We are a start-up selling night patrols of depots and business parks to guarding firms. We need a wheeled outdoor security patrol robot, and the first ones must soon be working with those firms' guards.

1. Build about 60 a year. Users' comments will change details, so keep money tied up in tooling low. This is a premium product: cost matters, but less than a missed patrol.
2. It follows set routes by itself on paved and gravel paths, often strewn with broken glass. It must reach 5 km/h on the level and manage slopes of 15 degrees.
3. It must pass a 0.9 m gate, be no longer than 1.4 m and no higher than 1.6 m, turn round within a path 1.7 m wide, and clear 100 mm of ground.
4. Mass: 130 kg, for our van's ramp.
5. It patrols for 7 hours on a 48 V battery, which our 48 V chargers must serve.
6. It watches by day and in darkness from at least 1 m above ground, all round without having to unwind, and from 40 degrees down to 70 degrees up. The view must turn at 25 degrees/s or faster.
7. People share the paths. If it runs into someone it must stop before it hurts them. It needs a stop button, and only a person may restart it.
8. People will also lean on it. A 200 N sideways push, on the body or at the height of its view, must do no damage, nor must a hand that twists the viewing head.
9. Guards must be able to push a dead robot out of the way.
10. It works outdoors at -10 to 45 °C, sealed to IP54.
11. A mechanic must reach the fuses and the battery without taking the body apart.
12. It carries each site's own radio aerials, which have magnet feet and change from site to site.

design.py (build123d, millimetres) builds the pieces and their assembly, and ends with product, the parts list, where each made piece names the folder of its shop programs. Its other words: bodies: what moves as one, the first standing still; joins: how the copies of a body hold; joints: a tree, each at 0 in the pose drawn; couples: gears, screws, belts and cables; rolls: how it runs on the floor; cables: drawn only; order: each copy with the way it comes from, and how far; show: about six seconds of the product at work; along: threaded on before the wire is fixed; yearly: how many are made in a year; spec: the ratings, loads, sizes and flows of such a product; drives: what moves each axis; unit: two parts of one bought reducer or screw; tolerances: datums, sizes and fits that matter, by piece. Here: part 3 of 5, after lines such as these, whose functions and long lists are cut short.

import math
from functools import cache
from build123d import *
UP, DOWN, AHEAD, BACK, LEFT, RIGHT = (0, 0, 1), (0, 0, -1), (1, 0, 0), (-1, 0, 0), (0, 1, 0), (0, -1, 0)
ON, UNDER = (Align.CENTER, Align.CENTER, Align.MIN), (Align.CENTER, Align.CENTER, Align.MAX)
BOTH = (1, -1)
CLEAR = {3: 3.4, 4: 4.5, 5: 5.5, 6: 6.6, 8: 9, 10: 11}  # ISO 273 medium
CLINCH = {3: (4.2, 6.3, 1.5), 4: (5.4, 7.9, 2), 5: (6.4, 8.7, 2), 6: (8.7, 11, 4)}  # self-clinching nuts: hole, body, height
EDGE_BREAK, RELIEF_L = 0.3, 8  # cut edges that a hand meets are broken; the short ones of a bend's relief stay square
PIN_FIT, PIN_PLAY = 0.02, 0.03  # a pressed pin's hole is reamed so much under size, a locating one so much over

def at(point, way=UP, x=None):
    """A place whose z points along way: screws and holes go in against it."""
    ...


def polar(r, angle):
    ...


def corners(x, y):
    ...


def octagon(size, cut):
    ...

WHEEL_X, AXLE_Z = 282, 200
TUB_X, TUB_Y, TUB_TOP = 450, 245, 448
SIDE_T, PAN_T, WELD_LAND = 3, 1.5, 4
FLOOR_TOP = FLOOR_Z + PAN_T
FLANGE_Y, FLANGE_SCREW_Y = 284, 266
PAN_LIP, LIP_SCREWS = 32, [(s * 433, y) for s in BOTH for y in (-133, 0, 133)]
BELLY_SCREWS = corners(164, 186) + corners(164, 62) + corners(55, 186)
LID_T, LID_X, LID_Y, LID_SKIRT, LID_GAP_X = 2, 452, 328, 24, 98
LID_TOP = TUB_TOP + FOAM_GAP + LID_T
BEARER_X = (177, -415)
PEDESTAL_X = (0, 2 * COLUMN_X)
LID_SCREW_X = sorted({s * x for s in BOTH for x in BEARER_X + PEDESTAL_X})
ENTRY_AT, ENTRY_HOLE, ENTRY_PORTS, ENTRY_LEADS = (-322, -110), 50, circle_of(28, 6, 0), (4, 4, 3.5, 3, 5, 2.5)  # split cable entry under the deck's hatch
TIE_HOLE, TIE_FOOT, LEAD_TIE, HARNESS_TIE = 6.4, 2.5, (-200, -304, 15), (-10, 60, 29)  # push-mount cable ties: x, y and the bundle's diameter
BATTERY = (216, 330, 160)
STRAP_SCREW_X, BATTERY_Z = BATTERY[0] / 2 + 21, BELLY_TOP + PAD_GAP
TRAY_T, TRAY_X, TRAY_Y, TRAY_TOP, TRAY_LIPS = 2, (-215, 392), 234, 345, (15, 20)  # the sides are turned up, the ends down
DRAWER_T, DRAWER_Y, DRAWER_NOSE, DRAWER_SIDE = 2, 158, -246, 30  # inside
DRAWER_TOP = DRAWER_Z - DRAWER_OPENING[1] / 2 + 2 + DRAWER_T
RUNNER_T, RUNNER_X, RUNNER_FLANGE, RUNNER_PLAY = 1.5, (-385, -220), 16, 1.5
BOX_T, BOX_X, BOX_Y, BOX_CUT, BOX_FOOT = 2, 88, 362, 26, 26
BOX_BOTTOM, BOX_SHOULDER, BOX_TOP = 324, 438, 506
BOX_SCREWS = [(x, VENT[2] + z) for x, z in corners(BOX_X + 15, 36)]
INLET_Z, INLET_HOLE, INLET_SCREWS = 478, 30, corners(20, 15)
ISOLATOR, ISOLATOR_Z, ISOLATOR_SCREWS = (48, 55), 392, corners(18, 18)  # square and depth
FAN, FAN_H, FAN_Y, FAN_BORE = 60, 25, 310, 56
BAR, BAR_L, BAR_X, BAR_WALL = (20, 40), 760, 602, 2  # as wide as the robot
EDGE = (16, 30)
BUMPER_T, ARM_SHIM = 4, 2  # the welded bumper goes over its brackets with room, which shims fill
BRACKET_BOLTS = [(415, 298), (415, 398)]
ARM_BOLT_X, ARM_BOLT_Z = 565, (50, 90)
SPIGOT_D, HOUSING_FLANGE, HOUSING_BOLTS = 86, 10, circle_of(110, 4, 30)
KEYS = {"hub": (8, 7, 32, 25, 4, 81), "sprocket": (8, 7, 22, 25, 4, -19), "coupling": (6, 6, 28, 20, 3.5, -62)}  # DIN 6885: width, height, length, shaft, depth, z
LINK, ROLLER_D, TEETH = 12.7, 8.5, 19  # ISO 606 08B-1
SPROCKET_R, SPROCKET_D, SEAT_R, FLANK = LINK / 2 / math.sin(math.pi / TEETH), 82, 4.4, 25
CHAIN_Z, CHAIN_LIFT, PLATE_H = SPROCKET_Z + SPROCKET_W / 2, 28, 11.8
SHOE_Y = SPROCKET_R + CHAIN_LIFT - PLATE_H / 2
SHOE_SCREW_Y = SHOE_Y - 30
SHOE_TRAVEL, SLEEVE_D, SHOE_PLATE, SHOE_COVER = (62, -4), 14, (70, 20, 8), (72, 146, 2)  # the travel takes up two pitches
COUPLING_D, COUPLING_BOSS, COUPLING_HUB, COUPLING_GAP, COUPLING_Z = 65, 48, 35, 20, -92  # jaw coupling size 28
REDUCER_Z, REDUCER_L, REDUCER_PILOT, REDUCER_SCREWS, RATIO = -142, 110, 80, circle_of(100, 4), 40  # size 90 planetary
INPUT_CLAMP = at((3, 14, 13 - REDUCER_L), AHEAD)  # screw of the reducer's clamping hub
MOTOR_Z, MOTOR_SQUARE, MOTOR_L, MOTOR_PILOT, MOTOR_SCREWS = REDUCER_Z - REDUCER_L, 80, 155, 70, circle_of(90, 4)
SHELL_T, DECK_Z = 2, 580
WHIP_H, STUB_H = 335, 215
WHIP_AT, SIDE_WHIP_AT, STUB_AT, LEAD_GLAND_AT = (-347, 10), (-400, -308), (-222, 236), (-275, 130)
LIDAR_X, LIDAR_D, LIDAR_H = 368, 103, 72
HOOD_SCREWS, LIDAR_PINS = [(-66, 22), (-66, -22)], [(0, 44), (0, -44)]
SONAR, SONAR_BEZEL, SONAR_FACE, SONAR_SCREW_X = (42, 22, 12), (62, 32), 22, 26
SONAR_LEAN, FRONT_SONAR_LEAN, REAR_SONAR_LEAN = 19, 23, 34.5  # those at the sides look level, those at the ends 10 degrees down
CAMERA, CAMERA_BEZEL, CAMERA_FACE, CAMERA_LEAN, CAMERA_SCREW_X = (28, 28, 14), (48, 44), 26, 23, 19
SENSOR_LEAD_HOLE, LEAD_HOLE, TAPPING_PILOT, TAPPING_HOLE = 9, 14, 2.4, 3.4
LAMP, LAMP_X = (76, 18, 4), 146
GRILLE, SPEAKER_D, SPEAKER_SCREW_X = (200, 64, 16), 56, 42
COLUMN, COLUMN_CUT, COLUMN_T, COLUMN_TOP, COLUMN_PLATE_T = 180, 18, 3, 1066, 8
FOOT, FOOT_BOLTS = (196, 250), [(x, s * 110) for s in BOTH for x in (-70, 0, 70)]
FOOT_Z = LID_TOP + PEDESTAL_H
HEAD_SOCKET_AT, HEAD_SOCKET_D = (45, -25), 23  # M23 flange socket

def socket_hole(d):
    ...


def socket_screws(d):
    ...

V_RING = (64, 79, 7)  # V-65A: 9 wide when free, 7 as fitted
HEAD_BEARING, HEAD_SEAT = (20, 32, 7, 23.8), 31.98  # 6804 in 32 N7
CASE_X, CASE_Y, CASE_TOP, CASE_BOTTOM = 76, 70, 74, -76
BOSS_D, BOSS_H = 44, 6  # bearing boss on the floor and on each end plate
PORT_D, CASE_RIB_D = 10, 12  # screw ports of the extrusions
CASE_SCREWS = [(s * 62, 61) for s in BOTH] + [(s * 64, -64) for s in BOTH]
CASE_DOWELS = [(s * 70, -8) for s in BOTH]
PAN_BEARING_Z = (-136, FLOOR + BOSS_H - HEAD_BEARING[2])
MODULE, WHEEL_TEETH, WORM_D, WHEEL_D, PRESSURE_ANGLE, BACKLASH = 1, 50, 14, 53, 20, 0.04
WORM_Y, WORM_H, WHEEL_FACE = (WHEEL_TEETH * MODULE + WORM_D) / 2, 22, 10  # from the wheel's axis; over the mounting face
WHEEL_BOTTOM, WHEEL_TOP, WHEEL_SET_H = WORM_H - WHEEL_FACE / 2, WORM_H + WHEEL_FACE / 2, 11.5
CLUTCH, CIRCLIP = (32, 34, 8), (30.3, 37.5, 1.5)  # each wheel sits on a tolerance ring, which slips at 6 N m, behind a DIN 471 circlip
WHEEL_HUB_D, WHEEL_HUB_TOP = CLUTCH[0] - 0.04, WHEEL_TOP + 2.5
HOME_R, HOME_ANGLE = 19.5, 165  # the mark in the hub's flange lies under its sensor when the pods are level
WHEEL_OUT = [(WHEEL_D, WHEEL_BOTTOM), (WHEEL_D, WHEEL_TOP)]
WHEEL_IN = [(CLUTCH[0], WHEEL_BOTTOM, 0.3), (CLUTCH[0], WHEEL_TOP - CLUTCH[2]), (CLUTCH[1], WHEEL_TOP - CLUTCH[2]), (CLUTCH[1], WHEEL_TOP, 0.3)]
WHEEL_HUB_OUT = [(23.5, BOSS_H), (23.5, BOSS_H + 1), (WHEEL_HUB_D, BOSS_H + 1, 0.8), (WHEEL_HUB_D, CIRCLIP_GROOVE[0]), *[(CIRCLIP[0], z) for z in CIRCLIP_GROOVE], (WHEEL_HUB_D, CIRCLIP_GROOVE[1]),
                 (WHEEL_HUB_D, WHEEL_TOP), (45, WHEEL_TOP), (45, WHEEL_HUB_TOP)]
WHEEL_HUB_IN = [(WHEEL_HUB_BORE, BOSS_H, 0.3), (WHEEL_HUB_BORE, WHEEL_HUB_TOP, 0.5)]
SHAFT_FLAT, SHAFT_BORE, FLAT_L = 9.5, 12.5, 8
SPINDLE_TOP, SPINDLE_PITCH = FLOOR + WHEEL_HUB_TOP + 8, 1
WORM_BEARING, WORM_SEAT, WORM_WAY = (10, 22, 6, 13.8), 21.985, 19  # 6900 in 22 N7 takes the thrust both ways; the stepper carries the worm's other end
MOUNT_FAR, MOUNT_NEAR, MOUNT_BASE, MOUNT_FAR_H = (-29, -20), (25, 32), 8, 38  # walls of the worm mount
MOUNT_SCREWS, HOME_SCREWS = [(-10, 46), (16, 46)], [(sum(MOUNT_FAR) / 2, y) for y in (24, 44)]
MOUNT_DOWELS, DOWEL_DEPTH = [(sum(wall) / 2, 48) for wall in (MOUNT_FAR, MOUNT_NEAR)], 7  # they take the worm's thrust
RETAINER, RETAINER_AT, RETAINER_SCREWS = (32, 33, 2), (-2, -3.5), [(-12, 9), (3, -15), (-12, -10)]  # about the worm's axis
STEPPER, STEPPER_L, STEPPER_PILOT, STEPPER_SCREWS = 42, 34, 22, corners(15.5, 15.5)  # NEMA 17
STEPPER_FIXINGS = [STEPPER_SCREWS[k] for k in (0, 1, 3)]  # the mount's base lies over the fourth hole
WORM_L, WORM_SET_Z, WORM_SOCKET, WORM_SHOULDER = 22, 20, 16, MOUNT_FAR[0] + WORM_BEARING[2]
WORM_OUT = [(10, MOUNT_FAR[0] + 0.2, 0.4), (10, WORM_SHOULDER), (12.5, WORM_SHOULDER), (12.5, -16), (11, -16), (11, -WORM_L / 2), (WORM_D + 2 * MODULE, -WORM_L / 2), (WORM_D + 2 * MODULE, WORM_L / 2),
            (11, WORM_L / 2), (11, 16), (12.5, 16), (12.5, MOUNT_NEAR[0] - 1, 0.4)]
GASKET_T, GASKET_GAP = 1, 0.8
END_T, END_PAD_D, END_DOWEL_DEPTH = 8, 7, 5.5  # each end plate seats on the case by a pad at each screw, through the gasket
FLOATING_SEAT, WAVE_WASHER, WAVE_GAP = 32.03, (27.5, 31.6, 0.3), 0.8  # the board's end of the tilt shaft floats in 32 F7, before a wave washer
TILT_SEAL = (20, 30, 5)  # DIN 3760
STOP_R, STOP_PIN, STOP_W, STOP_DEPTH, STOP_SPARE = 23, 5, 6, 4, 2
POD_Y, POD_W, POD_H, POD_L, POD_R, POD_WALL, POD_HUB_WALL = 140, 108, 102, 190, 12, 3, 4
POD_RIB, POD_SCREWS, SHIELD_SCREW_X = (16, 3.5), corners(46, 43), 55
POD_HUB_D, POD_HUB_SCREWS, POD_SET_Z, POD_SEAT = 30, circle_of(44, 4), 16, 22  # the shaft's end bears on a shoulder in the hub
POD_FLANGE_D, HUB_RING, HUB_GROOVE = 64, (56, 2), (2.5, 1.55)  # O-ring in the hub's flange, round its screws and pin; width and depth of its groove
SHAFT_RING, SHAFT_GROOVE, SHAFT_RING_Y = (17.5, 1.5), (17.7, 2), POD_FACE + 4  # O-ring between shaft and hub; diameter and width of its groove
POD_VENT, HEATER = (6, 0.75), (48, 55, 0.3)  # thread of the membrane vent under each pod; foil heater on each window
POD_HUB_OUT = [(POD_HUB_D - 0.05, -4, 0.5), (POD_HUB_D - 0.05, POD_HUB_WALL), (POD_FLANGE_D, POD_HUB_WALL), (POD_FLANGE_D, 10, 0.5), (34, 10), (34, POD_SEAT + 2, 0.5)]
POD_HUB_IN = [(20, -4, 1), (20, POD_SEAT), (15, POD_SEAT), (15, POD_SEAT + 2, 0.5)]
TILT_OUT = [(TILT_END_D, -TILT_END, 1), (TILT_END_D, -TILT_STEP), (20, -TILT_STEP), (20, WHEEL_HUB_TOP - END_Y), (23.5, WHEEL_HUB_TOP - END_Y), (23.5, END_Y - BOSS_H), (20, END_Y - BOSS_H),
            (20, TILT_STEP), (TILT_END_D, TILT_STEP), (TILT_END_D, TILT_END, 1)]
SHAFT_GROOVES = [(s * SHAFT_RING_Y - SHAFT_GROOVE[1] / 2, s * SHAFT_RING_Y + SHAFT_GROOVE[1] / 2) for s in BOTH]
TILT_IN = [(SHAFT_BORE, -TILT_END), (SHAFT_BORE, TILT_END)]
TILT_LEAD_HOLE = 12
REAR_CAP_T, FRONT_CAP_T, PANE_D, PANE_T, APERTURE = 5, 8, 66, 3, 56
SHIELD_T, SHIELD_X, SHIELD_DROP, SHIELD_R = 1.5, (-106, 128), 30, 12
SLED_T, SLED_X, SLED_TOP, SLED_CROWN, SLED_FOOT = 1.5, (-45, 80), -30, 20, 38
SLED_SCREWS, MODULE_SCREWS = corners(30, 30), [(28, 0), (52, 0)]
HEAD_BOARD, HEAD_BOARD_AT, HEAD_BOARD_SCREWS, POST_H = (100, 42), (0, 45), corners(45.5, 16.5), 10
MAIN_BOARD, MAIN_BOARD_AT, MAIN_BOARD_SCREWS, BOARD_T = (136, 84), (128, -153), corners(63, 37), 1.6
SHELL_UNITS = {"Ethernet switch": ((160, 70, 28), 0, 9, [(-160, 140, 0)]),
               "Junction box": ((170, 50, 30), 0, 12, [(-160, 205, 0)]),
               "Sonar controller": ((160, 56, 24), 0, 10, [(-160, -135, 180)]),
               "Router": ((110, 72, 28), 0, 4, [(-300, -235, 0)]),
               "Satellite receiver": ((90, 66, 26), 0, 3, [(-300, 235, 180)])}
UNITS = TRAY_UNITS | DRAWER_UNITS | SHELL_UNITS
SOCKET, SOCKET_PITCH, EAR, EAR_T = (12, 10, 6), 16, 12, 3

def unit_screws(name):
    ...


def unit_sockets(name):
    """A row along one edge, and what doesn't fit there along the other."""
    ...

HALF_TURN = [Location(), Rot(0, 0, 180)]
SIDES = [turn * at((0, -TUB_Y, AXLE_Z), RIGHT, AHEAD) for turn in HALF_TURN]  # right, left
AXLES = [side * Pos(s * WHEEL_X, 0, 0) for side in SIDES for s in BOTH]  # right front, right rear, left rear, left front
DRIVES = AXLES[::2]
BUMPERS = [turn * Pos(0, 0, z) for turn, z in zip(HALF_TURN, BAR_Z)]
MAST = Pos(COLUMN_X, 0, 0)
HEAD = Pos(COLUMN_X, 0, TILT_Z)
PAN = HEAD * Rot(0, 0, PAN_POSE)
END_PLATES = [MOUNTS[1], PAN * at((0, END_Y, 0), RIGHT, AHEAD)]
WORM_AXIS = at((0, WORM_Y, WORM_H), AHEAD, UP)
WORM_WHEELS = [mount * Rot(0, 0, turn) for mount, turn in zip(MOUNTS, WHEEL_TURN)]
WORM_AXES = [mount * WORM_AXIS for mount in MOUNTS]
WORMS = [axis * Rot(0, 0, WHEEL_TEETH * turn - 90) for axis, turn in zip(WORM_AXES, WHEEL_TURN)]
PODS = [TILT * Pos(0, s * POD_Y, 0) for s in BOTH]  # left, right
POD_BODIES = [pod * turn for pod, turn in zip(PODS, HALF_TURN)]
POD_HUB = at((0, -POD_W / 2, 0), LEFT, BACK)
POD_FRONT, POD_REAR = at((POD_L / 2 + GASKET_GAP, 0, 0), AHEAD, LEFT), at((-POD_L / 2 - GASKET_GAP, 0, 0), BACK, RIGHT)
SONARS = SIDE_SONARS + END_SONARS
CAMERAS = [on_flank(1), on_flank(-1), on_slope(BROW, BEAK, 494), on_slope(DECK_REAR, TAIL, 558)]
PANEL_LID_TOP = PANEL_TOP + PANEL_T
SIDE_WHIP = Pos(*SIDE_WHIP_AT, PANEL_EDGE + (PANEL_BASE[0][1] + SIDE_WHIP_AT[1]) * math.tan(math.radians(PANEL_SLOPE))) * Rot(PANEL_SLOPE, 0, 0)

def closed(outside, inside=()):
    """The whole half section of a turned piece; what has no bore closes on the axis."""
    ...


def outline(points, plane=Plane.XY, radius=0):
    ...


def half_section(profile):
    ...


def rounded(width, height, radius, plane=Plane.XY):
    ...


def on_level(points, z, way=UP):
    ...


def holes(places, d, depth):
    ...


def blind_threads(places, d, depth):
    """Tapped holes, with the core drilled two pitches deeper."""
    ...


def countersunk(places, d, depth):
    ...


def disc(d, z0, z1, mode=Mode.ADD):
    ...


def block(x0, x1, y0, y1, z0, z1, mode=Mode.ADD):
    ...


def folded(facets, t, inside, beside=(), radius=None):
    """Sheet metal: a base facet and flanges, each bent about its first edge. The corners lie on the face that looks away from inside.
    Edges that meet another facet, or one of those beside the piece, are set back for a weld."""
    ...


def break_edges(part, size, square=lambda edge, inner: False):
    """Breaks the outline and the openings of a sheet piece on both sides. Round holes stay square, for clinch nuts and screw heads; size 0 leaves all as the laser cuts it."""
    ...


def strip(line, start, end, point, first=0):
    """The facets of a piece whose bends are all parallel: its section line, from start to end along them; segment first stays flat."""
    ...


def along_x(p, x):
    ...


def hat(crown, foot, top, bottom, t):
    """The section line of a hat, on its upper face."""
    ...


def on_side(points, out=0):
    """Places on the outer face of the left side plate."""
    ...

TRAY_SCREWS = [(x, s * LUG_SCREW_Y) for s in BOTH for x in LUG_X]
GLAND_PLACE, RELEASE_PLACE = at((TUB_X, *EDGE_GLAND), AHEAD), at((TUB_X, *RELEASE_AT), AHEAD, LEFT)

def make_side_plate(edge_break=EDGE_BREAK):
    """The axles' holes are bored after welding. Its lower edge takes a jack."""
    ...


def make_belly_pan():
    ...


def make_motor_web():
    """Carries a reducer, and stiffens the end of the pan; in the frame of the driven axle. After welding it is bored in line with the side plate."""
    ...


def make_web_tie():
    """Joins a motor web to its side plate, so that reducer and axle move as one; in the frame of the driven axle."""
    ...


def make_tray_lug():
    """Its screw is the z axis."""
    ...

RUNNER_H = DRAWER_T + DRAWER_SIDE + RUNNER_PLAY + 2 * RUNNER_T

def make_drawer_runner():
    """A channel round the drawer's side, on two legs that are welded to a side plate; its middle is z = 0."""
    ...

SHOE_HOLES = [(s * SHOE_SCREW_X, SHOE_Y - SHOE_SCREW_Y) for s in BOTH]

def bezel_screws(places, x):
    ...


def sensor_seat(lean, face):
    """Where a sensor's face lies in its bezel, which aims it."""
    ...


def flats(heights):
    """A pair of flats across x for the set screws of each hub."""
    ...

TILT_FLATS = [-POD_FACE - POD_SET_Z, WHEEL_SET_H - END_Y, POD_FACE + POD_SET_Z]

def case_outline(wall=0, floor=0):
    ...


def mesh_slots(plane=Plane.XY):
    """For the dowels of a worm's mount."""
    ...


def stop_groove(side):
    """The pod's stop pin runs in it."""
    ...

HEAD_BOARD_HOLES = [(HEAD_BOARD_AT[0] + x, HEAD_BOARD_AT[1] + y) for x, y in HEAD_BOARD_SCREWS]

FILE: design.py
def end_plate(side, seat, depth):
    """Its inner face is z = 0."""
    with BuildPart() as part:
        extrude(case_outline(), END_T, dir=DOWN)
        chamfer(part.faces().sort_by(Axis.Z)[0].edges(), 2)
        disc(BOSS_D, 0, BOSS_H)
        with Locations(*CASE_SCREWS):
            Cylinder(END_PAD_D / 2, GASKET_GAP, align=ON)
        disc(seat, BOSS_H - depth, BOSS_H, Mode.SUBTRACT)
        chamfer(part.faces().sort_by(Axis.Z)[-1].inner_wires()[0].edges(), 0.5)
        disc(28, -END_T, 0, Mode.SUBTRACT)
        disc(TILT_SEAL[1], -END_T, TILT_SEAL[2] - END_T, Mode.SUBTRACT)
        extrude(stop_groove(side), STOP_DEPTH, dir=UP, mode=Mode.SUBTRACT)
        holes(on_level(CASE_SCREWS, GASKET_GAP), CLEAR[4], END_T + GASKET_GAP)
        holes(on_level(CASE_DOWELS, 0), 4.05, END_DOWEL_DEPTH)
    return part.part


def make_drive_end_plate():
    with BuildPart() as part:
        add(end_plate(-1, HEAD_SEAT, HEAD_BEARING[2]))
        holes(on_level(MOUNT_SCREWS, 0), CLEAR[5], END_T)
        extrude(mesh_slots(), END_DOWEL_DEPTH, dir=DOWN, mode=Mode.SUBTRACT)
    return part.part


def make_board_end_plate():
    with BuildPart() as part:
        add(end_plate(1, FLOATING_SEAT, HEAD_BEARING[2] + WAVE_GAP))
        blind_threads(on_level(HEAD_BOARD_HOLES, 0), 3, 5)
    return part.part


MOUNT_Y = (WORM_Y - STEPPER / 2, WORM_Y + STEPPER / 2)
MOUNT_BASE_Y, MOUNT_FAR_Y, MOUNT_H = 24, 19, WORM_H + STEPPER / 2


def mount_plans():
    """The base, the motor wall and the far wall."""
    walls = [outline([(a, y), (b, y), (b, MOUNT_Y[1]), (a, MOUNT_Y[1])]) for (a, b), y in ((MOUNT_NEAR, MOUNT_Y[0]), (MOUNT_FAR, MOUNT_FAR_Y))]
    with BuildSketch() as base:
        add([*walls, outline([(MOUNT_FAR[1], MOUNT_BASE_Y), (MOUNT_NEAR[0], MOUNT_BASE_Y), (MOUNT_NEAR[0], MOUNT_Y[1]), (MOUNT_FAR[1], MOUNT_Y[1])])])
        fillet(base.vertices().filter_by(lambda v: abs(v.Y - MOUNT_BASE_Y) < 0.01), 3.5)
    return [base.sketch, *walls]


def make_worm_mount():
    """The wheel's axis is z, and the mounting face z = 0."""
    face, far = WORM_AXIS * Pos(0, 0, MOUNT_NEAR[1]), WORM_AXIS * Pos(0, 0, MOUNT_FAR[0])
    with BuildPart() as part:
        for plan, height in zip(mount_plans(), (MOUNT_BASE, MOUNT_H, MOUNT_FAR_H)):
            extrude(plan, height, dir=UP)
        holes([face], STEPPER_PILOT, 2)
        holes([face], WORM_WAY, MOUNT_NEAR[1] - MOUNT_FAR[0])
        holes([far * at((0, 0, 0), DOWN)], WORM_SEAT, WORM_BEARING[2])
        blind_threads([far * place for place in on_level(RETAINER_SCREWS, 0, DOWN)], 3, 5)
        holes([face * Pos(*p) for p in STEPPER_FIXINGS], CLEAR[3], MOUNT_NEAR[1] - MOUNT_NEAR[0])
        holes(on_level(MOUNT_SCREWS, MOUNT_BASE), 5, MOUNT_BASE)
        holes(on_level(MOUNT_DOWELS, 0, DOWN), 4 - PIN_FIT, DOWEL_DEPTH)
        blind_threads(on_level(HOME_SCREWS, MOUNT_FAR_H), 3, 5)
    return part.part


def make_bearing_retainer():
    """Holds the outer ring of the worm's bearing in its seat; the worm's axis is z."""
    with BuildPart() as part:
        extrude(rounded(*RETAINER[:2], 3, Plane((*RETAINER_AT, 0))), -RETAINER[2])
        holes([Location()], WORM_WAY, RETAINER[2])
        holes(on_level(RETAINER_SCREWS, 0), CLEAR[3], RETAINER[2])
    return part.part


def make_worm():
    """Single start, right hand; the thread is case-hardened and polished."""
    lead, flank = math.pi * MODULE, math.tan(math.radians(PRESSURE_ANGLE))
    half = [(r, lead / 4 + BACKLASH / 2 + (r - WORM_D / 2) * flank) for r in (WORM_D / 2 - 1.25 * MODULE, WORM_D / 2 + MODULE + 0.2)]
    with BuildPart() as turn:
        with BuildLine() as path:
            Helix(lead, lead, WORM_D / 2)
        sweep(outline(half + [(r, -z) for r, z in half[::-1]], Plane.XZ), path.line, is_frenet=True)
    with BuildPart() as part:
        revolve(half_section(closed(WORM_OUT)), Axis.Z)
        for k in range(-4, 4):
            with Locations((0, 0, k * lead)):
                add(turn.part, mode=Mode.SUBTRACT)
        holes([Pos(0, 0, WORM_OUT[-1][1])], 5, WORM_SOCKET)
        blind_threads([at((0, 0, WORM_OUT[0][1]), DOWN)], 4, 8)
        holes([at((WORM_D / 2, 0, WORM_SET_Z), AHEAD)], 3, WORM_D / 2)
    return part.part


HOME_MARK = Pos(*polar(HOME_R, HOME_ANGLE), WHEEL_HUB_TOP)


def make_wheel_hub():
    """Stays with its shaft when the wheel slips, so the home mark holds: a dark hole in the bright flange."""
    with BuildPart() as part:
        revolve(half_section(closed(WHEEL_HUB_OUT, WHEEL_HUB_IN)), Axis.Z)
        holes([at((s * 17, 0, WHEEL_SET_H), (s, 0, 0)) for s in BOTH], 5, 10)
        holes([HOME_MARK], 3, WHEEL_HUB_TOP - WHEEL_TOP)
    return part.part


def make_tilt_shaft():
    with BuildPart() as part:
        revolve(half_section(closed(TILT_OUT, TILT_IN)), Axis.Z)
        flats(TILT_FLATS)
        for low, high in SHAFT_GROOVES:
            revolve(half_section([(SHAFT_GROOVE[0], low), (HEAD_BEARING[1], low), (HEAD_BEARING[1], high), (SHAFT_GROOVE[0], high)]), Axis.Z, mode=Mode.SUBTRACT)
        holes([at((12, 0, 0), AHEAD)], TILT_LEAD_HOLE, 12)
    return part.part


def make_pod_hub():
    """z = 0 is the pod's outer face."""
    with BuildPart() as part:
        revolve(half_section(closed(POD_HUB_OUT, POD_HUB_IN)), Axis.Z)
        with BuildSketch(Plane.XY.offset(POD_HUB_WALL)):
            Circle((sum(HUB_RING) + HUB_GROOVE[0]) / 2)
            Circle((sum(HUB_RING) - HUB_GROOVE[0]) / 2, mode=Mode.SUBTRACT)
        extrude(amount=HUB_GROOVE[1], mode=Mode.SUBTRACT)
        holes(on_level(POD_HUB_SCREWS, 10), 4, 10 - POD_HUB_WALL)
        holes([Pos(0, STOP_R, 10)], STOP_PIN - PIN_FIT, 10 - POD_HUB_WALL)
        holes([at((s * 17, 0, POD_SET_Z), (s, 0, 0)) for s in BOTH], 5, 10)
    return part.part


def pod_section(rib=True):
    """Extruded, with a rib in each corner for the caps' screws and one on top for the sunshield."""
    x, y = (v - PORT_D / 2 + 1 for v in POD_SCREWS[0])
    with BuildSketch() as room:
        Rectangle(POD_W - 2 * POD_HUB_WALL, 2 * y)
        Rectangle(2 * x, POD_H - 2 * POD_WALL)
        fillet(room.vertices(), 2)
    with BuildSketch() as sketch:
        RectangleRounded(POD_W, POD_H, POD_R)
        if rib:
            with Locations((0, POD_H / 2)):
                RectangleRounded(POD_RIB[0], 2 * POD_RIB[1], 1)
        add(room.sketch, mode=Mode.SUBTRACT)
    return sketch.sketch


POD_FLOOR = POD_WALL - POD_H / 2
SHIELD_Z = POD_H / 2 + POD_RIB[1]
POD_VENT_PLACE = at((0, 0, -POD_H / 2), DOWN)


def pod_ends():
    return [at((s * POD_L / 2, y, z), (s, 0, 0)) for s in BOTH for y, z in POD_SCREWS]


def make_pod_body():
    with BuildPart() as part:
        extrude(Plane.YZ * pod_section(), POD_L / 2, both=True)
        hub = POD_HUB * Rot(180, 0, 0)
        holes([hub], POD_HUB_D, POD_HUB_WALL)
        holes([hub * Pos(0, -STOP_R)], STOP_PIN + 0.1, POD_HUB_WALL)
        countersunk([hub * Pos(*p) for p in POD_HUB_SCREWS], 4, POD_HUB_WALL)
        blind_threads(pod_ends(), 4, 12)
        holes(on_level([(s * SHIELD_SCREW_X, 0) for s in BOTH], SHIELD_Z), 4, 8)
        holes(on_level(SLED_SCREWS, POD_FLOOR), CLEAR[3], 4)
        holes([POD_VENT_PLACE], POD_VENT[0], POD_WALL)
    return part.part


def make_pod_gasket():
    with BuildPart() as part:
        extrude(pod_section(rib=False), GASKET_T, dir=UP)
        holes(on_level(POD_SCREWS, GASKET_T), 4.2, GASKET_T)
    return part.part


def pod_cap(t):
    with BuildPart() as part:
        extrude(rounded(POD_W, POD_H, POD_R), t)
        chamfer(part.faces().sort_by(Axis.Z)[-1].edges(), 1.5)
        holes(on_level(POD_SCREWS, t), CLEAR[4], t)
    return part.part


def make_pod_rear_cap():
    return pod_cap(REAR_CAP_T)


def make_pod_front_cap():
    with BuildPart() as part:
        add(pod_cap(FRONT_CAP_T))
        disc(APERTURE, 0, FRONT_CAP_T, Mode.SUBTRACT)
        disc(PANE_D + 2, FRONT_CAP_T - PANE_T - 1, FRONT_CAP_T, Mode.SUBTRACT)
    return part.part

def make_sunshield(edge_break=EDGE_BREAK):
    y, top = POD_W / 2 + 1 + SHIELD_T, SHIELD_Z + SHIELD_T
    roof = [(x, s * y, top) for x, s in zip(SHIELD_X + SHIELD_X[::-1], (1, 1, -1, -1))]
    skirts = [[(SHIELD_X[0], s * y, top), (SHIELD_X[1], s * y, top), (SHIELD_X[1] - 14, s * y, top - SHIELD_DROP), (SHIELD_X[0] + 4, s * y, top - SHIELD_DROP)] for s in BOTH]
    with BuildPart() as part:
        add(folded([roof, *skirts], SHIELD_T, (0, 0, 0), radius=SHIELD_R))
        holes(on_level([(s * SHIELD_SCREW_X, 0) for s in BOTH], top), 5, SHIELD_T)
        break_edges(part, edge_break)
    return part.part


def make_camera_sled():
    with BuildPart() as part:
        add(folded(strip(hat(SLED_CROWN, SLED_FOOT, SLED_TOP, POD_FLOOR, SLED_T), *SLED_X, along_x, 2), SLED_T, (0, 0, POD_FLOOR)))
        holes(on_level(SLED_SCREWS, POD_FLOOR + SLED_T), CLINCH[3][0], SLED_T)
        holes(on_level(MODULE_SCREWS, SLED_TOP), CLEAR[3], SLED_T)
    return part.part


def bare_board(size, screws):
    with BuildPart() as part:
        extrude(rounded(*size, 3), BOARD_T)
        holes(on_level(screws, BOARD_T), 3.2, BOARD_T)
    return part.part


def make_vehicle_board():
    return bare_board(MAIN_BOARD, MAIN_BOARD_SCREWS)


def make_head_board():
    return bare_board(HEAD_BOARD, HEAD_BOARD_SCREWS)


# ---------------------------------------------------------------- Standard parts
def drive_socket(top, d, depth):
    with BuildSketch(Plane.XY.offset(top)) as sketch:
        RegularPolygon(d / 2, 6, major_radius=False)
    extrude(sketch.sketch, -depth, mode=Mode.SUBTRACT)


def hexagon(across_flats, z=0):
    with BuildSketch(Plane.XY.offset(z)) as sketch:
        RegularPolygon(across_flats / 2, 6, major_radius=False)
    return sketch.sketch


def screw(head, d, length, key):
    with BuildPart() as part:
        revolve(half_section(closed([(d, -length, 0.1 * d), *head])), Axis.Z)
        drive_socket(head[-1][1], key, 0.4 * d)
    return part.part


@cache
def cap_screw(d, length):
    head = {3: 5.5, 4: 7, 5: 8.5, 6: 10, 8: 13}[d]
    return screw([(d, 0), (head, 0), (head, d, 0.1 * d)], d, length, 0.8 * d)


@cache
def button_screw(d, length):
    head = {3: 5.7, 4: 7.6, 5: 9.5, 6: 10.5}[d]
    return screw([(d, 0), (head, 0), (head, 0.1 * d), (0.8 * head, 0.35 * d), (0.45 * head, 0.55 * d)], d, length, 0.6 * d)


@cache
def countersunk_screw(d, length):
    return screw([(d, -0.62 * d), (2.24 * d, 0)], d, length, 0.6 * d)


@cache
def set_screw(d, length):
    return screw([(d, 0)], d, length, 0.5 * d)


@cache
def tapping_screw(d, length):
    with BuildPart() as part:
        revolve(half_section(closed([(0.2 * d, -length), (d, 0.8 * d - length), (d, 0), (1.9 * d, 0), (1.9 * d, 0.8 * d, 0.3 * d)])), Axis.Z)
    return part.part


@cache
def hexagon_bolt(d, length):
    across_flats, height = {8: (13, 5.3), 10: (16, 6.4)}[d]
    with BuildPart() as part:
        extrude(hexagon(across_flats), height)
        disc(d, -length, 0)
    return part.part


@cache
def nut(d, across_flats, height, collar=0):
    with BuildPart() as part:
        extrude(hexagon(across_flats), height)
        if collar:
            disc(0.9 * across_flats, height, height + collar)
        disc(d, 0, height + collar, Mode.SUBTRACT)
    return part.part


def lock_nut(d):
    return nut(d, *{4: (7, 3.2, 1.8), 8: (13, 6.8, 2.4), 10: (16, 8.4, 2.9)}[d])


@cache
def ring(bore, outside, height):
    with BuildPart() as part:
        disc(outside, 0, height)
        if bore:
            disc(bore, 0, height, Mode.SUBTRACT)
    return part.part


@cache
def clinch_nut(d):
    hole, body, height = CLINCH[d]
    with BuildPart() as part:
        revolve(half_section([(d, -0.9), (hole, -0.9), (hole, 0), (body, 0), (body, height), (d, height)]), Axis.Z)
    return part.part


@cache
def clinch_stud(d, length):
    with BuildPart() as part:
        revolve(half_section(closed([(d, 0), (d, length, 0.12 * d)])), Axis.Z)
    return part.part


def o_ring(bore, cord):
    with BuildPart() as part:
        Torus((bore + cord) / 2, cord / 2)
    return part.part


def wave_washer():
    """Three waves, 2 high when free; it is drawn 0.1 into the bearing and into the seat's floor, which is z = 0."""
    bore, outside, t = WAVE_WASHER
    rims = [[(*polar(d / 2, a), (WAVE_GAP - t) / 2 + (WAVE_GAP - t + 0.2) / 2 * math.cos(math.radians(3 * a))) for a in range(0, 360, 15)] for d in (bore, outside)]
    with BuildPart() as part:
        add(Solid.extrude(Face.make_surface_from_curves(*(Edge.make_spline([Vector(p) for p in rim], periodic=True) for rim in rims)), (0, 0, t)))
    return part.part


def pod_vent():
    with BuildPart() as part:
        extrude(hexagon(10), 2.5)
        disc(9.5, 2.5, 5)
        disc(POD_VENT[0], -6, 0)
        disc(3, -6, 4, Mode.SUBTRACT)
        holes([at((5, 0, 3.3), AHEAD)], 1.2, 10)
    return part.part


def cable_tie(bundle, sheet):
    """Its slit, barbed foot snaps through the sheet; the leads run along x."""
    with BuildPart() as part:
        revolve(half_section(closed([(TIE_HOLE - 2, -8), (TIE_HOLE + 0.8, -sheet), (TIE_HOLE - 0.2, -sheet), (TIE_HOLE - 0.2, 0), (14, 0), (12, TIE_FOOT - 0.5)])), Axis.Z)
        block(-TIE_HOLE, TIE_HOLE, -2.1, 2.1, -8, 0, Mode.SUBTRACT)
        with BuildSketch(Plane.YZ):
            with Locations((0, TIE_FOOT + bundle / 2)):
                Circle(bundle / 2 + 1.2)
                Circle(bundle / 2, mode=Mode.SUBTRACT)
        extrude(amount=2.5, both=True)
    return part.part


# The circlip is drawn without its lugs, the tolerance ring without its waves and slit
def circlip():
    with BuildPart() as part:
        add(ring(*CIRCLIP))
        block(-2, 2, 0, CIRCLIP[1], 0, CIRCLIP[2], Mode.SUBTRACT)
    return part.part


def tolerance_ring():
    return ring(WHEEL_HUB_D - PIN_FIT, CLUTCH[1] + PIN_FIT, CLUTCH[2])


@cache
def board_post():
    with BuildPart() as part:
        extrude(hexagon(5), POST_H)
        disc(3, -4, 0)
        disc(3, POST_H - 6, POST_H, Mode.SUBTRACT)
    return part.part


BALL_ROW = 1.2


def inner_ring(bearing):
    bore, _, width, shoulder = bearing
    with BuildPart() as part:
        add(ring(bore, shoulder, width))
        with Locations((0, 0, width / 2)):
            Torus(shoulder / 2, BALL_ROW)
    return part.part


def outer_ring(bearing):
    _, outside, width, shoulder = bearing
    with BuildPart() as part:
        add(ring(shoulder + 0.3, outside, width))
        with Locations((0, 0, width / 2)):
            Torus(shoulder / 2, BALL_ROW + 0.1, mode=Mode.SUBTRACT)
    return part.part


@cache
def lip_seal(bore, outside, width):
    with BuildPart() as part:
        revolve(half_section([(outside, 0), (outside, width), (bore + 2, width), (bore, 2), (bore, 1), (bore + 3, 1), (bore + 4, width - 1.5), (outside - 3, width - 1.5), (outside - 3, 0)]), Axis.Z)
    return part.part


@cache
def parallel_key(key):
    width, height, length, *_ = KEYS[key]
    with BuildPart() as part:
        with BuildSketch():
            SlotOverall(length, width)
        extrude(amount=height)
    return part.part


@cache
def grommet(hole, bore, sheet):
    with BuildPart() as part:
        revolve(half_section([(bore, 2), (hole + 5, 2), (hole + 5, 0), (hole, 0), (hole, -sheet), (hole + 2, -sheet), (hole + 2, -sheet - 2), (bore, -sheet - 2)]), Axis.Z)
    return part.part


def cable_entry():
    """Its two halves close round leads that have their plugs on; drawn in one piece"""
    with BuildPart() as part:
        add(grommet(ENTRY_HOLE, 0, LID_T))
        for port, d in zip(on_level(ENTRY_PORTS, 2), ENTRY_LEADS):
            holes([port], d, LID_T + 4)
    return part.part


@cache
def gland():
    with BuildPart() as part:
        extrude(hexagon(15), 3.5)
        revolve(half_section(closed([(12, -8), (12, 5.5), (16.7, 5.5), (16.7, 17), (12, 22)])), Axis.Z)
        disc(6, -8, 22, Mode.SUBTRACT)
    return part.part


# ---------------------------------------------------------------- Bought units
REDUCER_SHAFT = COUPLING_Z - COUPLING_GAP / 2 - REDUCER_Z
MOTOR_PLUGS = [(0, MOTOR_SQUARE / 2 + 8, z) for z in (-90, -118, -142)]  # phases, brake, encoder
BRAKE_LEVER, BOWDEN_STOP = (71, 0, -118), -165  # eye of the brake's release lever; where the cable's sheath ends
RELEASE_SWITCH, RELEASE_SWITCH_SCREWS = (22, 26, 16), [(7, 6), (-7, 6)]
RELEASE_SWITCH_PLACE = at((52, -10, -140), LEFT, AHEAD)


def reducer_case():
    with BuildPart() as part:
        disc(80, 30 - REDUCER_L, 0)
        extrude(rounded(90, 90, 10), -14)
        disc(REDUCER_PILOT - 0.03, 0, 3)
        extrude(rounded(MOTOR_SQUARE, MOTOR_SQUARE, 6, Plane.XY.offset(-REDUCER_L)), 30)
        revolve(half_section(closed([(MOTOR_PILOT, -REDUCER_L), (MOTOR_PILOT, 4 - REDUCER_L), (38, 4 - REDUCER_L), (38, -70), (50, -70), (50, -20), (20.1, -20), (20.1, 3)])), Axis.Z, mode=Mode.SUBTRACT)
        holes(on_level(REDUCER_SCREWS, 0), 6, 14)
        holes([INPUT_CLAMP * Pos(0, 0, 40)], 8, 40)
        holes(on_level(MOTOR_SCREWS, -REDUCER_L, DOWN), 5, 12)
    return part.part


def reducer_output():
    width, height, length, shaft, depth, _ = KEYS["coupling"]
    with BuildPart() as part:
        disc(shaft, -20.1, REDUCER_SHAFT)
        disc(49.8, -60, -20.1)
        block(0, shaft / 2 - depth + height, -width / 2, width / 2, REDUCER_SHAFT - 2 - length, REDUCER_SHAFT - 2)
    return part.part


def reducer_input():
    with BuildPart() as part:
        disc(37.8, 6 - REDUCER_L, -69.9)
        disc(49.8, -69.9, -60.2)
        disc(19, -REDUCER_L, 36 - REDUCER_L, Mode.SUBTRACT)
        block(-0.75, 0.75, 0, 20, -REDUCER_L, 30 - REDUCER_L, Mode.SUBTRACT)
        holes([INPUT_CLAMP * Pos(0, 0, 20)], 7.5, 20)
        holes([INPUT_CLAMP], CLEAR[4], 3)
        holes([INPUT_CLAMP], 4, 20)
    return part.part


def motor_stator():
    with BuildPart() as part:
        extrude(rounded(MOTOR_SQUARE, MOTOR_SQUARE, 6), -8)
        extrude(outline(octagon(MOTOR_SQUARE, 25), Plane.XY.offset(-8)), 98, dir=DOWN)
        disc(64, -MOTOR_L, -106)
        extrude(outline(octagon(MOTOR_SQUARE, 25), Plane.XY.offset(-107)), 22, dir=DOWN)  # brake
        block(38, BRAKE_LEVER[0] + 4, -5, 5, BRAKE_LEVER[2] - 2, BRAKE_LEVER[2] + 2)
        block(28, BRAKE_LEVER[0] + 7, -13, -10, BOWDEN_STOP, BRAKE_LEVER[2] - 6)  # bracket for the release's switch and cable
        block(BRAKE_LEVER[0] - 7, BRAKE_LEVER[0] + 7, -13, 7, BOWDEN_STOP - 3, BOWDEN_STOP)
        holes([Pos(*BRAKE_LEVER[:2], BOWDEN_STOP)], 5, 3)
        holes([RELEASE_SWITCH_PLACE * Pos(*p) for p in RELEASE_SWITCH_SCREWS], 3, 3)
        disc(MOTOR_PILOT, 0, 3)
        for _, y, z in MOTOR_PLUGS:
            block(-8, 8, 20, y, z - 7, z + 7)
        revolve(half_section(closed([(12.1, -148), (12.1, -96), (45, -96), (45, -14), (19.1, -14), (19.1, 3)])), Axis.Z, mode=Mode.SUBTRACT)
        holes(on_level(MOTOR_SCREWS, 0), CLEAR[5], 8)
    return part.part


def motor_rotor():
    with BuildPart() as part:
        revolve(half_section(closed([(12, -147), (12, -95.9), (44, -95.9), (44, -14.1), (19, -14.1), (19, 35, 0.5)])), Axis.Z)
    return part.part


def sectors(r0, r1, first, width, count, z):
    with BuildSketch(Plane.XY.offset(z)) as sketch:
        with PolarLocations(0, count, first):
            Polygon(polar(r0, -width / 2), polar(r1, -width / 2), polar(r1, width / 2), polar(r0, width / 2), align=None)
    return sketch.sketch


def coupling_hub():
    """z = 0 is the middle of the coupling."""
    width, height, _, shaft, depth, _ = KEYS["coupling"]
    face = COUPLING_GAP / 2
    with BuildPart() as part:
        disc(COUPLING_D, face, face + 6)
        disc(COUPLING_BOSS, face, face + COUPLING_HUB)
        extrude(sectors(18, COUPLING_D / 2 - 0.5, 22.5, 25, 4, face), 2 - COUPLING_GAP)
        disc(shaft, face, face + COUPLING_HUB, Mode.SUBTRACT)
        block(0, shaft / 2 - depth + height + 0.3, -width / 2, width / 2, face, face + COUPLING_HUB, Mode.SUBTRACT)
        holes([COUPLING_SET * Pos(0, 0, 10)], 5, 22)
    return part.part


COUPLING_SET = at((-20, 0, COUPLING_GAP / 2 + 14), BACK)


def coupling_spider():
    with BuildPart() as part:
        disc(34.8, -COUPLING_GAP / 2, COUPLING_GAP / 2)
        extrude(sectors(16, COUPLING_D / 2 - 0.5, 0, 20, 8, -7.5), 15)
        disc(20, -COUPLING_GAP / 2, COUPLING_GAP / 2, Mode.SUBTRACT)
    return part.part


def chain_pins():
    """108 links round both sprockets; the shoe lifts the upper run."""
    step = 360 / TEETH
    front, rear = ([Vector(s * WHEEL_X, 0) + Vector(*polar(SPROCKET_R, k * step)) for k in span] for s, span in ((1, range(-5, 5)), (-1, range(5, 15))))
    crest = [Vector(x, SPROCKET_R + CHAIN_LIFT) for x in (LINK / 2, -LINK / 2)]

    def run(a, b, links):
        return [a + (b - a) * (k / links) for k in range(1, links)]

    return [*front, *run(front[-1], crest[0], 23), *crest, *run(crest[1], rear[0], 22), *rear, *run(rear[-1], front[0], 44)]


# The chain's plates are drawn as two bands
def chain():
    pins = chain_pins()
    sides = []
    for s in BOTH:
        side = []
        for before, pin, after in zip(pins[-1:] + pins, pins, pins[1:] + pins[:1]):
            side += [pin + (after - before).normalized().cross(Vector(UP)) * s * (PLATE_H / 2 - 0.25), (pin + after) / 2 + (after - pin).normalized().cross(Vector(UP)) * s * 4.2]
        sides.append([(p.X, p.Y) for p in side])
    with BuildPart() as part:
        for s in BOTH:
            extrude(outline(sides[0], Plane.XY.offset(4 * s)), 3.2, dir=(0, 0, s))
        extrude(outline(sides[1]), 8, both=True, mode=Mode.SUBTRACT)
        with Locations(*pins):
            Cylinder(ROLLER_D / 2 - 0.3, 8)
    return part.part


BATTERY_PLUGS = [(60, y, BATTERY_Z + BATTERY[2] + 10) for y in (-90, -65, -40)]  # power, charge, CAN; their leads leave rearward


def battery():
    with BuildPart() as part:
        extrude(rounded(*BATTERY[:2], 8), BATTERY[2])
        chamfer(part.edges().group_by(Axis.Z)[-1], 3)
        for x, y, _ in BATTERY_PLUGS:
            block(x, x + 24, y - 9, y + 9, BATTERY[2], BATTERY[2] + 20)
        with Locations(*[(s * BATTERY[0] / 2, 0, BATTERY[2] - 30) for s in BOTH]):
            Box(36, 110, 25, mode=Mode.SUBTRACT)  # grips
    return part.part


# Each unit is a box with its fins, sockets and screw holes
@cache
def unit(name):
    (length, width, height), fins, _, _ = UNITS[name]
    with BuildPart() as part:
        extrude(rounded(length, width, 3), height)
        if fins:
            with Locations((0, 8, height)):
                with GridLocations(1, (width - 20) / (fins + 1), 1, fins):
                    Box(length, 5, 8, align=UNDER, mode=Mode.SUBTRACT)
        with Locations(*unit_sockets(name)):
            Box(*SOCKET, align=ON)
        if name not in SHELL_UNITS:
            extrude(rounded(length + 2 * EAR, width, 3), EAR_T)
            holes(on_level(unit_screws(name), EAR_T), CLEAR[4], EAR_T)
        else:
            holes(on_level(unit_screws(name), 0, DOWN), 4, 8)
    return part.part


# Fan, isolator, buttons, brake lever, release pull, release switch and safety edge each have a moving part, and are drawn in one piece
def fan():
    with BuildPart() as part:
        extrude(rounded(FAN, FAN, 4), FAN_H)
        disc(FAN_BORE + 1, 0, FAN_H, Mode.SUBTRACT)
        disc(24, 0, FAN_H - 2)
        with PolarLocations(20, 4):
            Box(20, 3, 3, align=ON)
        with Locations((0, 0, 13)):
            with PolarLocations(18.5, 7):
                Box(16, 16, 1.2, rotation=(45, 0, 0))
        holes(on_level(corners(25, 25), FAN_H), 4.3, FAN_H)
    return part.part


def charge_socket():
    """Mounted from behind the box's wall, whose face is z = 0."""
    with BuildPart() as part:
        extrude(rounded(48, 38, 4, Plane.XY.offset(-BOX_T)), -6)
        disc(INLET_HOLE - 1, -28, 4)
        disc(22, 4, 6)
        holes(on_level(INLET_SCREWS, -BOX_T), 3, 6)
    return part.part


def isolator():
    with BuildPart() as part:
        extrude(rounded(ISOLATOR[0], ISOLATOR[0], 4, Plane.XY.offset(-BOX_T)), -ISOLATOR[1])
        disc(INLET_HOLE - 1, -BOX_T, 4)
        block(-4, 4, -13, 13, 4, 14)
        holes(on_level(ISOLATOR_SCREWS, -BOX_T), 3, 8)
    return part.part


def bar_plug():
    with BuildPart() as part:
        extrude(rounded(*BAR, 2 * BAR_WALL), 3)
        extrude(rounded(BAR[0] - 2 * BAR_WALL, BAR[1] - 2 * BAR_WALL, BAR_WALL), -12)
    return part.part


def release_pull():
    """Unlocked with its key and pulled, it holds a motor's brake off, so that the robot can be pushed."""
    with BuildPart() as part:
        revolve(half_section(closed([(8, -28), (8, -14), (12, -14), (12, 0), (20, 0), (20, 4), (16, 4), (16, 22), (32, 26), (32, 36, 2)])), Axis.Z)
        disc(12, 35, 36, Mode.SUBTRACT)
        block(-0.9, 0.9, -4, 4, 16, 35, Mode.SUBTRACT)
    return part.part


def release_switch():
    """The brake's lever forces its contacts open before the brake lets go."""
    width, length, height = RELEASE_SWITCH
    with BuildPart() as part:
        extrude(rounded(width, length, 2), height)
        with Locations(at((0, -length / 2, 10), RIGHT)):
            Cylinder(2.5, 6.5, align=ON)
        holes(on_level(RELEASE_SWITCH_SCREWS, height), CLEAR[3], height)
    return part.part


def flange_socket(d):
    with BuildPart() as part:
        revolve(half_section(closed([(socket_hole(d) - 0.4, -14), (socket_hole(d) - 0.4, 0), (socket_hole(d), 0), (socket_hole(d), 8), (d, 8), (d, 18)])), Axis.Z)
        extrude(rounded(d + 9, d + 9, 3), 2.5)
        holes(on_level(socket_screws(d), 2.5), 3.2, 2.5)
    return part.part


def angled_plug(d):
    """The lead leaves toward -x."""
    with BuildPart() as part:
        revolve(half_section(closed([(d + 4, 9), (d + 4, 25), (d - 1, 25), (d - 1, 44, 4)], [(d, 9), (d, 18)])), Axis.Z)
        with Locations(at((0, 0, 34), BACK)):
            Cylinder(7, 24, align=ON)
    return part.part


def safety_edge():
    with BuildPart() as part:
        extrude(outline([(0, -EDGE[1] / 2), (EDGE[0] - 4, -EDGE[1] / 2), (EDGE[0], -5), (EDGE[0], 5), (EDGE[0] - 4, EDGE[1] / 2), (0, EDGE[1] / 2)], Plane.XZ, 2), BAR_L / 2, both=True)
    return part.part


def sonar():
    with BuildPart() as part:
        extrude(rounded(*SONAR[:2], 3), -SONAR[2])
        with Locations((-10.5, 0, 0), (10.5, 0, 0)):
            Cylinder(8, 2, align=ON)
            Cylinder(6.5, 2, align=ON, mode=Mode.SUBTRACT)
    return part.part


# Only the head of the camera is drawn, without the network converter in its lead
def body_camera():
    with BuildPart() as part:
        extrude(rounded(*CAMERA[:2], 3), -CAMERA[2])
        revolve(half_section(closed([(16, 0), (16, 3, 0.5)])), Axis.Z)
        disc(11, 2, 3, Mode.SUBTRACT)
    return part.part


def side_lamp():
    with BuildPart() as part:
        extrude(rounded(*LAMP[:2], 3), LAMP[2], taper=15)
    return part.part


def loudspeaker():
    with BuildPart() as part:
        revolve(half_section(closed([(32, -26), (32, -14), (SPEAKER_D - 6, -2), (SPEAKER_D, -2), (SPEAKER_D, 0)])), Axis.Z)
        extrude(rounded(2 * SPEAKER_SCREW_X + 10, 14, 5), -2)
        with Locations((0, 0, 0)):
            Cone(8, SPEAKER_D / 2 - 5, 8, align=UNDER, mode=Mode.SUBTRACT)
        holes(on_level([(s * SPEAKER_SCREW_X, 0) for s in BOTH], 0), TAPPING_HOLE, 2)
    return part.part


def stop_button():
    with BuildPart() as part:
        revolve(half_section(closed([(18, -36), (18, -16), (22, -16), (22, 0), (29, 0), (29, 8), (20, 8), (20, 15), (38, 15), (38, 22), (28, 27)])), Axis.Z)
    return part.part


def reset_button():
    with BuildPart() as part:
        revolve(half_section(closed([(18, -36), (18, -16), (22, -16), (22, 0), (29, 0), (29, 6, 1), (20, 6), (20, 8, 0.5)])), Axis.Z)
    return part.part


def lidar():
    with BuildPart() as part:
        revolve(half_section(closed([(LIDAR_D, 0, 1), (LIDAR_D, LIDAR_H, 3)])), Axis.Z)
        holes([at((0, 0, 0), DOWN)], 6.35, 9)  # 1/4-20 UNC
        with Locations(*LIDAR_PINS):
            Cylinder(2, 5, align=UNDER)
    return part.part


def lidar_screw():
    return screw([(6.35, 0), (9.5, 0), (9.5, 6.35, 0.6)], 6.35, 12.7, 4.8)


def whip(lean=0):
    """On a magnet foot, with a loading coil; lean is set at its swivel."""
    with BuildPart() as part:
        revolve(half_section(closed([(34, 0), (34, 5), (14, 11), (9, 20)])), Axis.Z)
        with Locations(Pos(0, 0, 16) * Rot(-lean, 0, 0)):
            Cylinder(3.2, 24, align=ON)
            Cylinder(1.6, WHIP_H - 16, align=ON)
            for z, length in ((78, 22), (WHIP_H - 26, 10)):
                with Locations((0, 0, z)):
                    Cylinder(4.5 if length > 10 else 2.5, length, align=ON)
    return part.part


def stub_aerial():
    with BuildPart() as part:
        revolve(half_section(closed([(30, 0), (30, 5), (12, 11), (9, 22), (9, STUB_H - 80), (6, STUB_H - 76), (6, STUB_H, 1)])), Axis.Z)
    return part.part


def satellite_antenna():
    with BuildPart() as part:
        revolve(half_section(closed([(38, 0), (38, 9, 4)])), Axis.Z)
    return part.part


def tooth_space(h):
    """What the worm's thread sweeps out of the wheel, h above its middle plane; the worm lies toward +y."""
    pitch, flank, tip = MODULE * WHEEL_TEETH / 2, math.tan(math.radians(PRESSURE_ANGLE)), math.sqrt((WORM_D / 2 + 1.25 * MODULE) ** 2 - h ** 2)
    rim = WORM_Y - WHEEL_D / 2 + 0.05

    def contact(y, side):
        """The point of the wheel that the thread's flank touches at y from the worm's axis."""
        r, rise = math.hypot(y, h), WORM_D / 2 - y
        along = side * (math.pi * MODULE / 4 - (r - WORM_D / 2) * flank) - MODULE / 2 * math.atan2(h, y)
        touch = -rise / (side * flank * y / r - MODULE / 2 * h / r ** 2)
        return polar(math.hypot(touch, pitch + rise), 90 - math.degrees(math.atan2(touch, pitch + rise) - (touch - along) / pitch))

    right, left = ([contact(y, side) for y in (tip, (tip + rim) / 2, rim)] for side in BOTH)
    with BuildSketch(Plane.XY.offset(WORM_H + h)) as sketch:
        with BuildLine():
            ThreePointArc(*right)
            Line(right[2], left[2])
            ThreePointArc(*left[::-1])
            ThreePointArc(left[0], ((left[0][0] + right[0][0]) / 2, WORM_Y - tip), right[0])
        make_face()
    return sketch.sketch


def worm_wheel():
    """Throated, so that the worm bears on a line across each tooth; a tooth points along x in its middle plane."""
    with BuildPart() as space:
        loft([tooth_space(k * (WHEEL_FACE + 0.2) / 6) for k in range(-3, 4)])
    with BuildPart() as part:
        revolve(half_section(closed(WHEEL_OUT, WHEEL_IN)), Axis.Z)
        with Locations((0, 0, WORM_H)):
            Torus(WORM_Y, WORM_D / 2 - MODULE, mode=Mode.SUBTRACT)
        with PolarLocations(0, WHEEL_TEETH):
            add(space.part, mode=Mode.SUBTRACT)
    return part.part


def stepper_case():
    with BuildPart() as part:
        extrude(outline(octagon(STEPPER, 4)), STEPPER_L, dir=UP)
        disc(STEPPER_PILOT, -2, 0)
        revolve(half_section(closed([(16, -2), (16, 0), (5.1, 0), (5.1, 7), (26.2, 7), (26.2, 27), (5.1, 27), (5.1, STEPPER_L - 1)])), Axis.Z, mode=Mode.SUBTRACT)
        block(STEPPER / 2, STEPPER / 2 + 4, -7, 7, 22, 30)
        holes(on_level(STEPPER_SCREWS, 0, DOWN), 3, 4.5)
    return part.part


def stepper_rotor():
    with BuildPart() as part:
        revolve(half_section(closed([(5, -23, 0.4), (5, 7.1), (26, 7.1), (26, 26.9), (5, 26.9), (5, STEPPER_L - 2)])), Axis.Z)
        block(2, 3, -3, 3, -23, -6, Mode.SUBTRACT)
    return part.part


def home_sensor():
    """Looks down on the flange of the wheel's hub; in the worm mount's frame."""
    x, y = polar(HOME_R, HOME_ANGLE)
    with BuildPart() as part:
        block(*MOUNT_FAR, y - 3.5, HOME_SCREWS[1][1] + 4, MOUNT_FAR_H, MOUNT_FAR_H + 3)
        block(x - 5, x + 2, y - 3.5, y + 3.5, WHEEL_HUB_TOP + 1.5, MOUNT_FAR_H + 3)
        holes(on_level(HOME_SCREWS, MOUNT_FAR_H + 3), CLEAR[3], 3)
    return part.part


SLIP_RING_L = 27


def slip_ring_stator():
    with BuildPart() as part:
        revolve(half_section([(5.1, 2), (19, 2), (19, 0), (12.4, 0), (12.4, -SLIP_RING_L), (0, -SLIP_RING_L), (0, 2 - SLIP_RING_L), (8, 2 - SLIP_RING_L), (8, -1), (5.1, -1)]), Axis.Z)
    return part.part


def slip_ring_rotor():
    with BuildPart() as part:
        revolve(half_section(closed([(7.9, 2.1 - SLIP_RING_L), (7.9, -1.1), (5, -1.1), (5, 5)])), Axis.Z)
    return part.part


def v_ring():
    """As fitted, its lip bent back."""
    bore, outside, width = V_RING
    with BuildPart() as part:
        revolve(half_section([(bore, 0), (bore + 8, 0), (bore + 8, -4), (bore + 4, -4.5), (outside, 0.5 - width), (outside - 1, -width - 0.4), (bore, -5.5)]), Axis.Z)
    return part.part


MODULE_REAR = 16


def camera_module(body, lens):
    """Stands on the sled and looks along x through the pod's window."""
    with BuildPart() as part:
        block(MODULE_REAR, MODULE_REAR + body, -24, 24, SLED_TOP, 24)
        with Locations(at((MODULE_REAR + body, 0, 0), AHEAD)):
            Cylinder(lens / 2, POD_L / 2 - MODULE_REAR - body, align=ON)
        holes([at((POD_L / 2, 0, 0), AHEAD)], lens - 6, 2)
        holes(on_level(MODULE_SCREWS, SLED_TOP, DOWN), 3, 6)
    return part.part


# ---------------------------------------------------------------- Assembly
def each(frames, places):
    return [frame * place for frame in frames for place in places]


def lifted(frames, z):
    return [frame * Pos(0, 0, z) for frame in frames]


def behind(places, depth):
    """The far side of what a screw passes through, facing away."""
    return [place * Pos(0, 0, -depth) * Rot(180, 0, 0) for place in places]


def lid_screws(stations, rise):
    return on_level([(x, s * FLANGE_SCREW_Y) for x in stations for s in BOTH], LID_TOP + rise)


REDUCERS, MOTORS = lifted(DRIVES, REDUCER_Z), lifted(DRIVES, MOTOR_Z)
COUPLINGS = each(lifted(DRIVES, COUPLING_Z), [Location(), Rot(180, 0, 0)])
HOUSING_BOLT_PLACES = each(AXLES, on_level(HOUSING_BOLTS, HOUSING_FLANGE))
SHOES = each(SIDES, [Pos(0, SHOE_Y, -SIDE_T - SHOE_COVER[2]) * Rot(0, 0, 180)])
SHOE_COVERS = each(SIDES, [Pos(0, SHOE_SCREW_Y, 0)])
SHOE_BOLTS = each(SHOES, on_level(SHOE_HOLES, SIDE_T + SHOE_COVER[2]))
BRACKET_BOLT_PLACES = each(HALF_TURN, [at((x, s * (TUB_Y + BUMPER_T), z), (0, s, 0)) for s in BOTH for x, z in BRACKET_BOLTS])
ARM_BOLTS = each(BUMPERS, [at((ARM_BOLT_X, s * (TUB_Y + 2 * BUMPER_T + ARM_SHIM), z), (0, s, 0)) for s in BOTH for z in ARM_BOLT_Z])
RELEASES = each(HALF_TURN, [RELEASE_PLACE])
RELEASE_SWITCHES = each(MOTORS, [RELEASE_SWITCH_PLACE])
RUNNERS = [Pos(0, 0, DRAWER_TOP - DRAWER_T - RUNNER_T + RUNNER_H / 2) * Rot(turn, 0, 0) for turn in (0, 180)]
LUGS = [Pos(x, y, TRAY_TOP - TRAY_T) * HALF_TURN[y < 0] for x, y in TRAY_SCREWS]
BOX_FLOORS = each(HALF_TURN, [Pos(0, FAN_Y, BOX_BOTTOM)])
FANS = [BOX_FLOORS[0] * Pos(0, 0, BOX_T), BOX_FLOORS[1] * at((0, 0, BOX_T + FAN_H), DOWN, AHEAD)]  # the left one blows up and in, the right one down and out
HEAD_SOCKET = MAST * Pos(*HEAD_SOCKET_AT, COLUMN_TOP)
PLAIN_LID_X = [x for x in LID_SCREW_X if x not in BEARER_X + PEDESTAL_X]
BEARERS = [Pos(x, 0, 0) for x in BEARER_X]
FOOT_BOLT_PLACES = each([MAST], on_level(FOOT_BOLTS, FOOT_Z + COLUMN_PLATE_T))
SONAR_SEATS = [place * sensor_seat(lean, SONAR_FACE) for place, lean in zip(SONARS, [SONAR_LEAN] * 4 + [FRONT_SONAR_LEAN] * 2 + [REAR_SONAR_LEAN] * 2)]
CAMERA_SEATS = each(CAMERAS, [sensor_seat(CAMERA_LEAN, CAMERA_FACE)])
BEZEL_SCREWS = behind(bezel_screws(SONARS, SONAR_SCREW_X) + bezel_screws(CAMERAS, CAMERA_SCREW_X), SHELL_T)
STEPPERS = lifted(WORM_AXES, MOUNT_NEAR[1])
WORM_BEARINGS = lifted(WORM_AXES, MOUNT_FAR[0])
WORM_ENDS = behind(WORMS, -MOUNT_FAR[0])
CASE_CAP = PAN * Pos(0, 0, CASE_TOP + GASKET_GAP)
HEAD_BEARINGS = [HEAD * Pos(0, 0, z) for z in PAN_BEARING_Z] + lifted(END_PLATES, BOSS_H - HEAD_BEARING[2])
WHEEL_SETS = each(WORM_WHEELS, [at((s * (SHAFT_FLAT + 6), 0, WHEEL_SET_H), (s, 0, 0)) for s in BOTH])
POD_HUBS = each(POD_BODIES, [POD_HUB])
POD_SETS = each(POD_HUBS, [at((s * (SHAFT_FLAT + 8), 0, POD_SET_Z), (s, 0, 0)) for s in BOTH])
CAP_SCREWS = each(PODS, each([POD_FRONT], on_level(POD_SCREWS, FRONT_CAP_T)) + each([POD_REAR], on_level(POD_SCREWS, REAR_CAP_T)))
PANES = each(PODS, [POD_FRONT * Pos(0, 0, FRONT_CAP_T - PANE_T - 1)])
MAIN_BOARD_PLACE = Pos(*MAIN_BOARD_AT, TRAY_TOP - TRAY_T + POST_H)
HEAD_BOARD_PLACE = END_PLATES[1] * Pos(*HEAD_BOARD_AT, POST_H)
SLIP_RING = HEAD * Pos(0, 0, SPINDLE_TOP)

AERIALS = [Pos(*WHIP_AT, PANEL_LID_TOP), SIDE_WHIP, Pos(*STUB_AT, PANEL_LID_TOP)]


def placed(part, places):
    return [place * part for place in places]


if __name__ == "__main__":
    assembly = Compound(children=[
        Location() * make_belly_pan(),  # Belly pan-1
        *placed(make_side_plate(), HALF_TURN),  # Side plate
        *placed(make_motor_web(), REDUCERS),  # Motor web
        *placed(make_web_tie(), DRIVES),  # Web tie
        *placed(make_tray_lug(), LUGS),  # Tray lug
        *placed(make_drawer_runner(), RUNNERS),  # Drawer runner
        *placed(clinch_nut(6), each(HALF_TURN, on_level([(x, FLANGE_SCREW_Y) for x in LID_SCREW_X], TUB_TOP - SIDE_T, DOWN))),  # Flange nut
        *placed(clinch_nut(5), behind(each(HALF_TURN, on_side(BOX_SCREWS)), SIDE_T)),  # Box nut
        *placed(clinch_nut(6), on_level(BELLY_SCREWS, FLOOR_TOP) + on_level(LIP_SCREWS, TUB_TOP - PAN_T, DOWN)),  # Pan nut
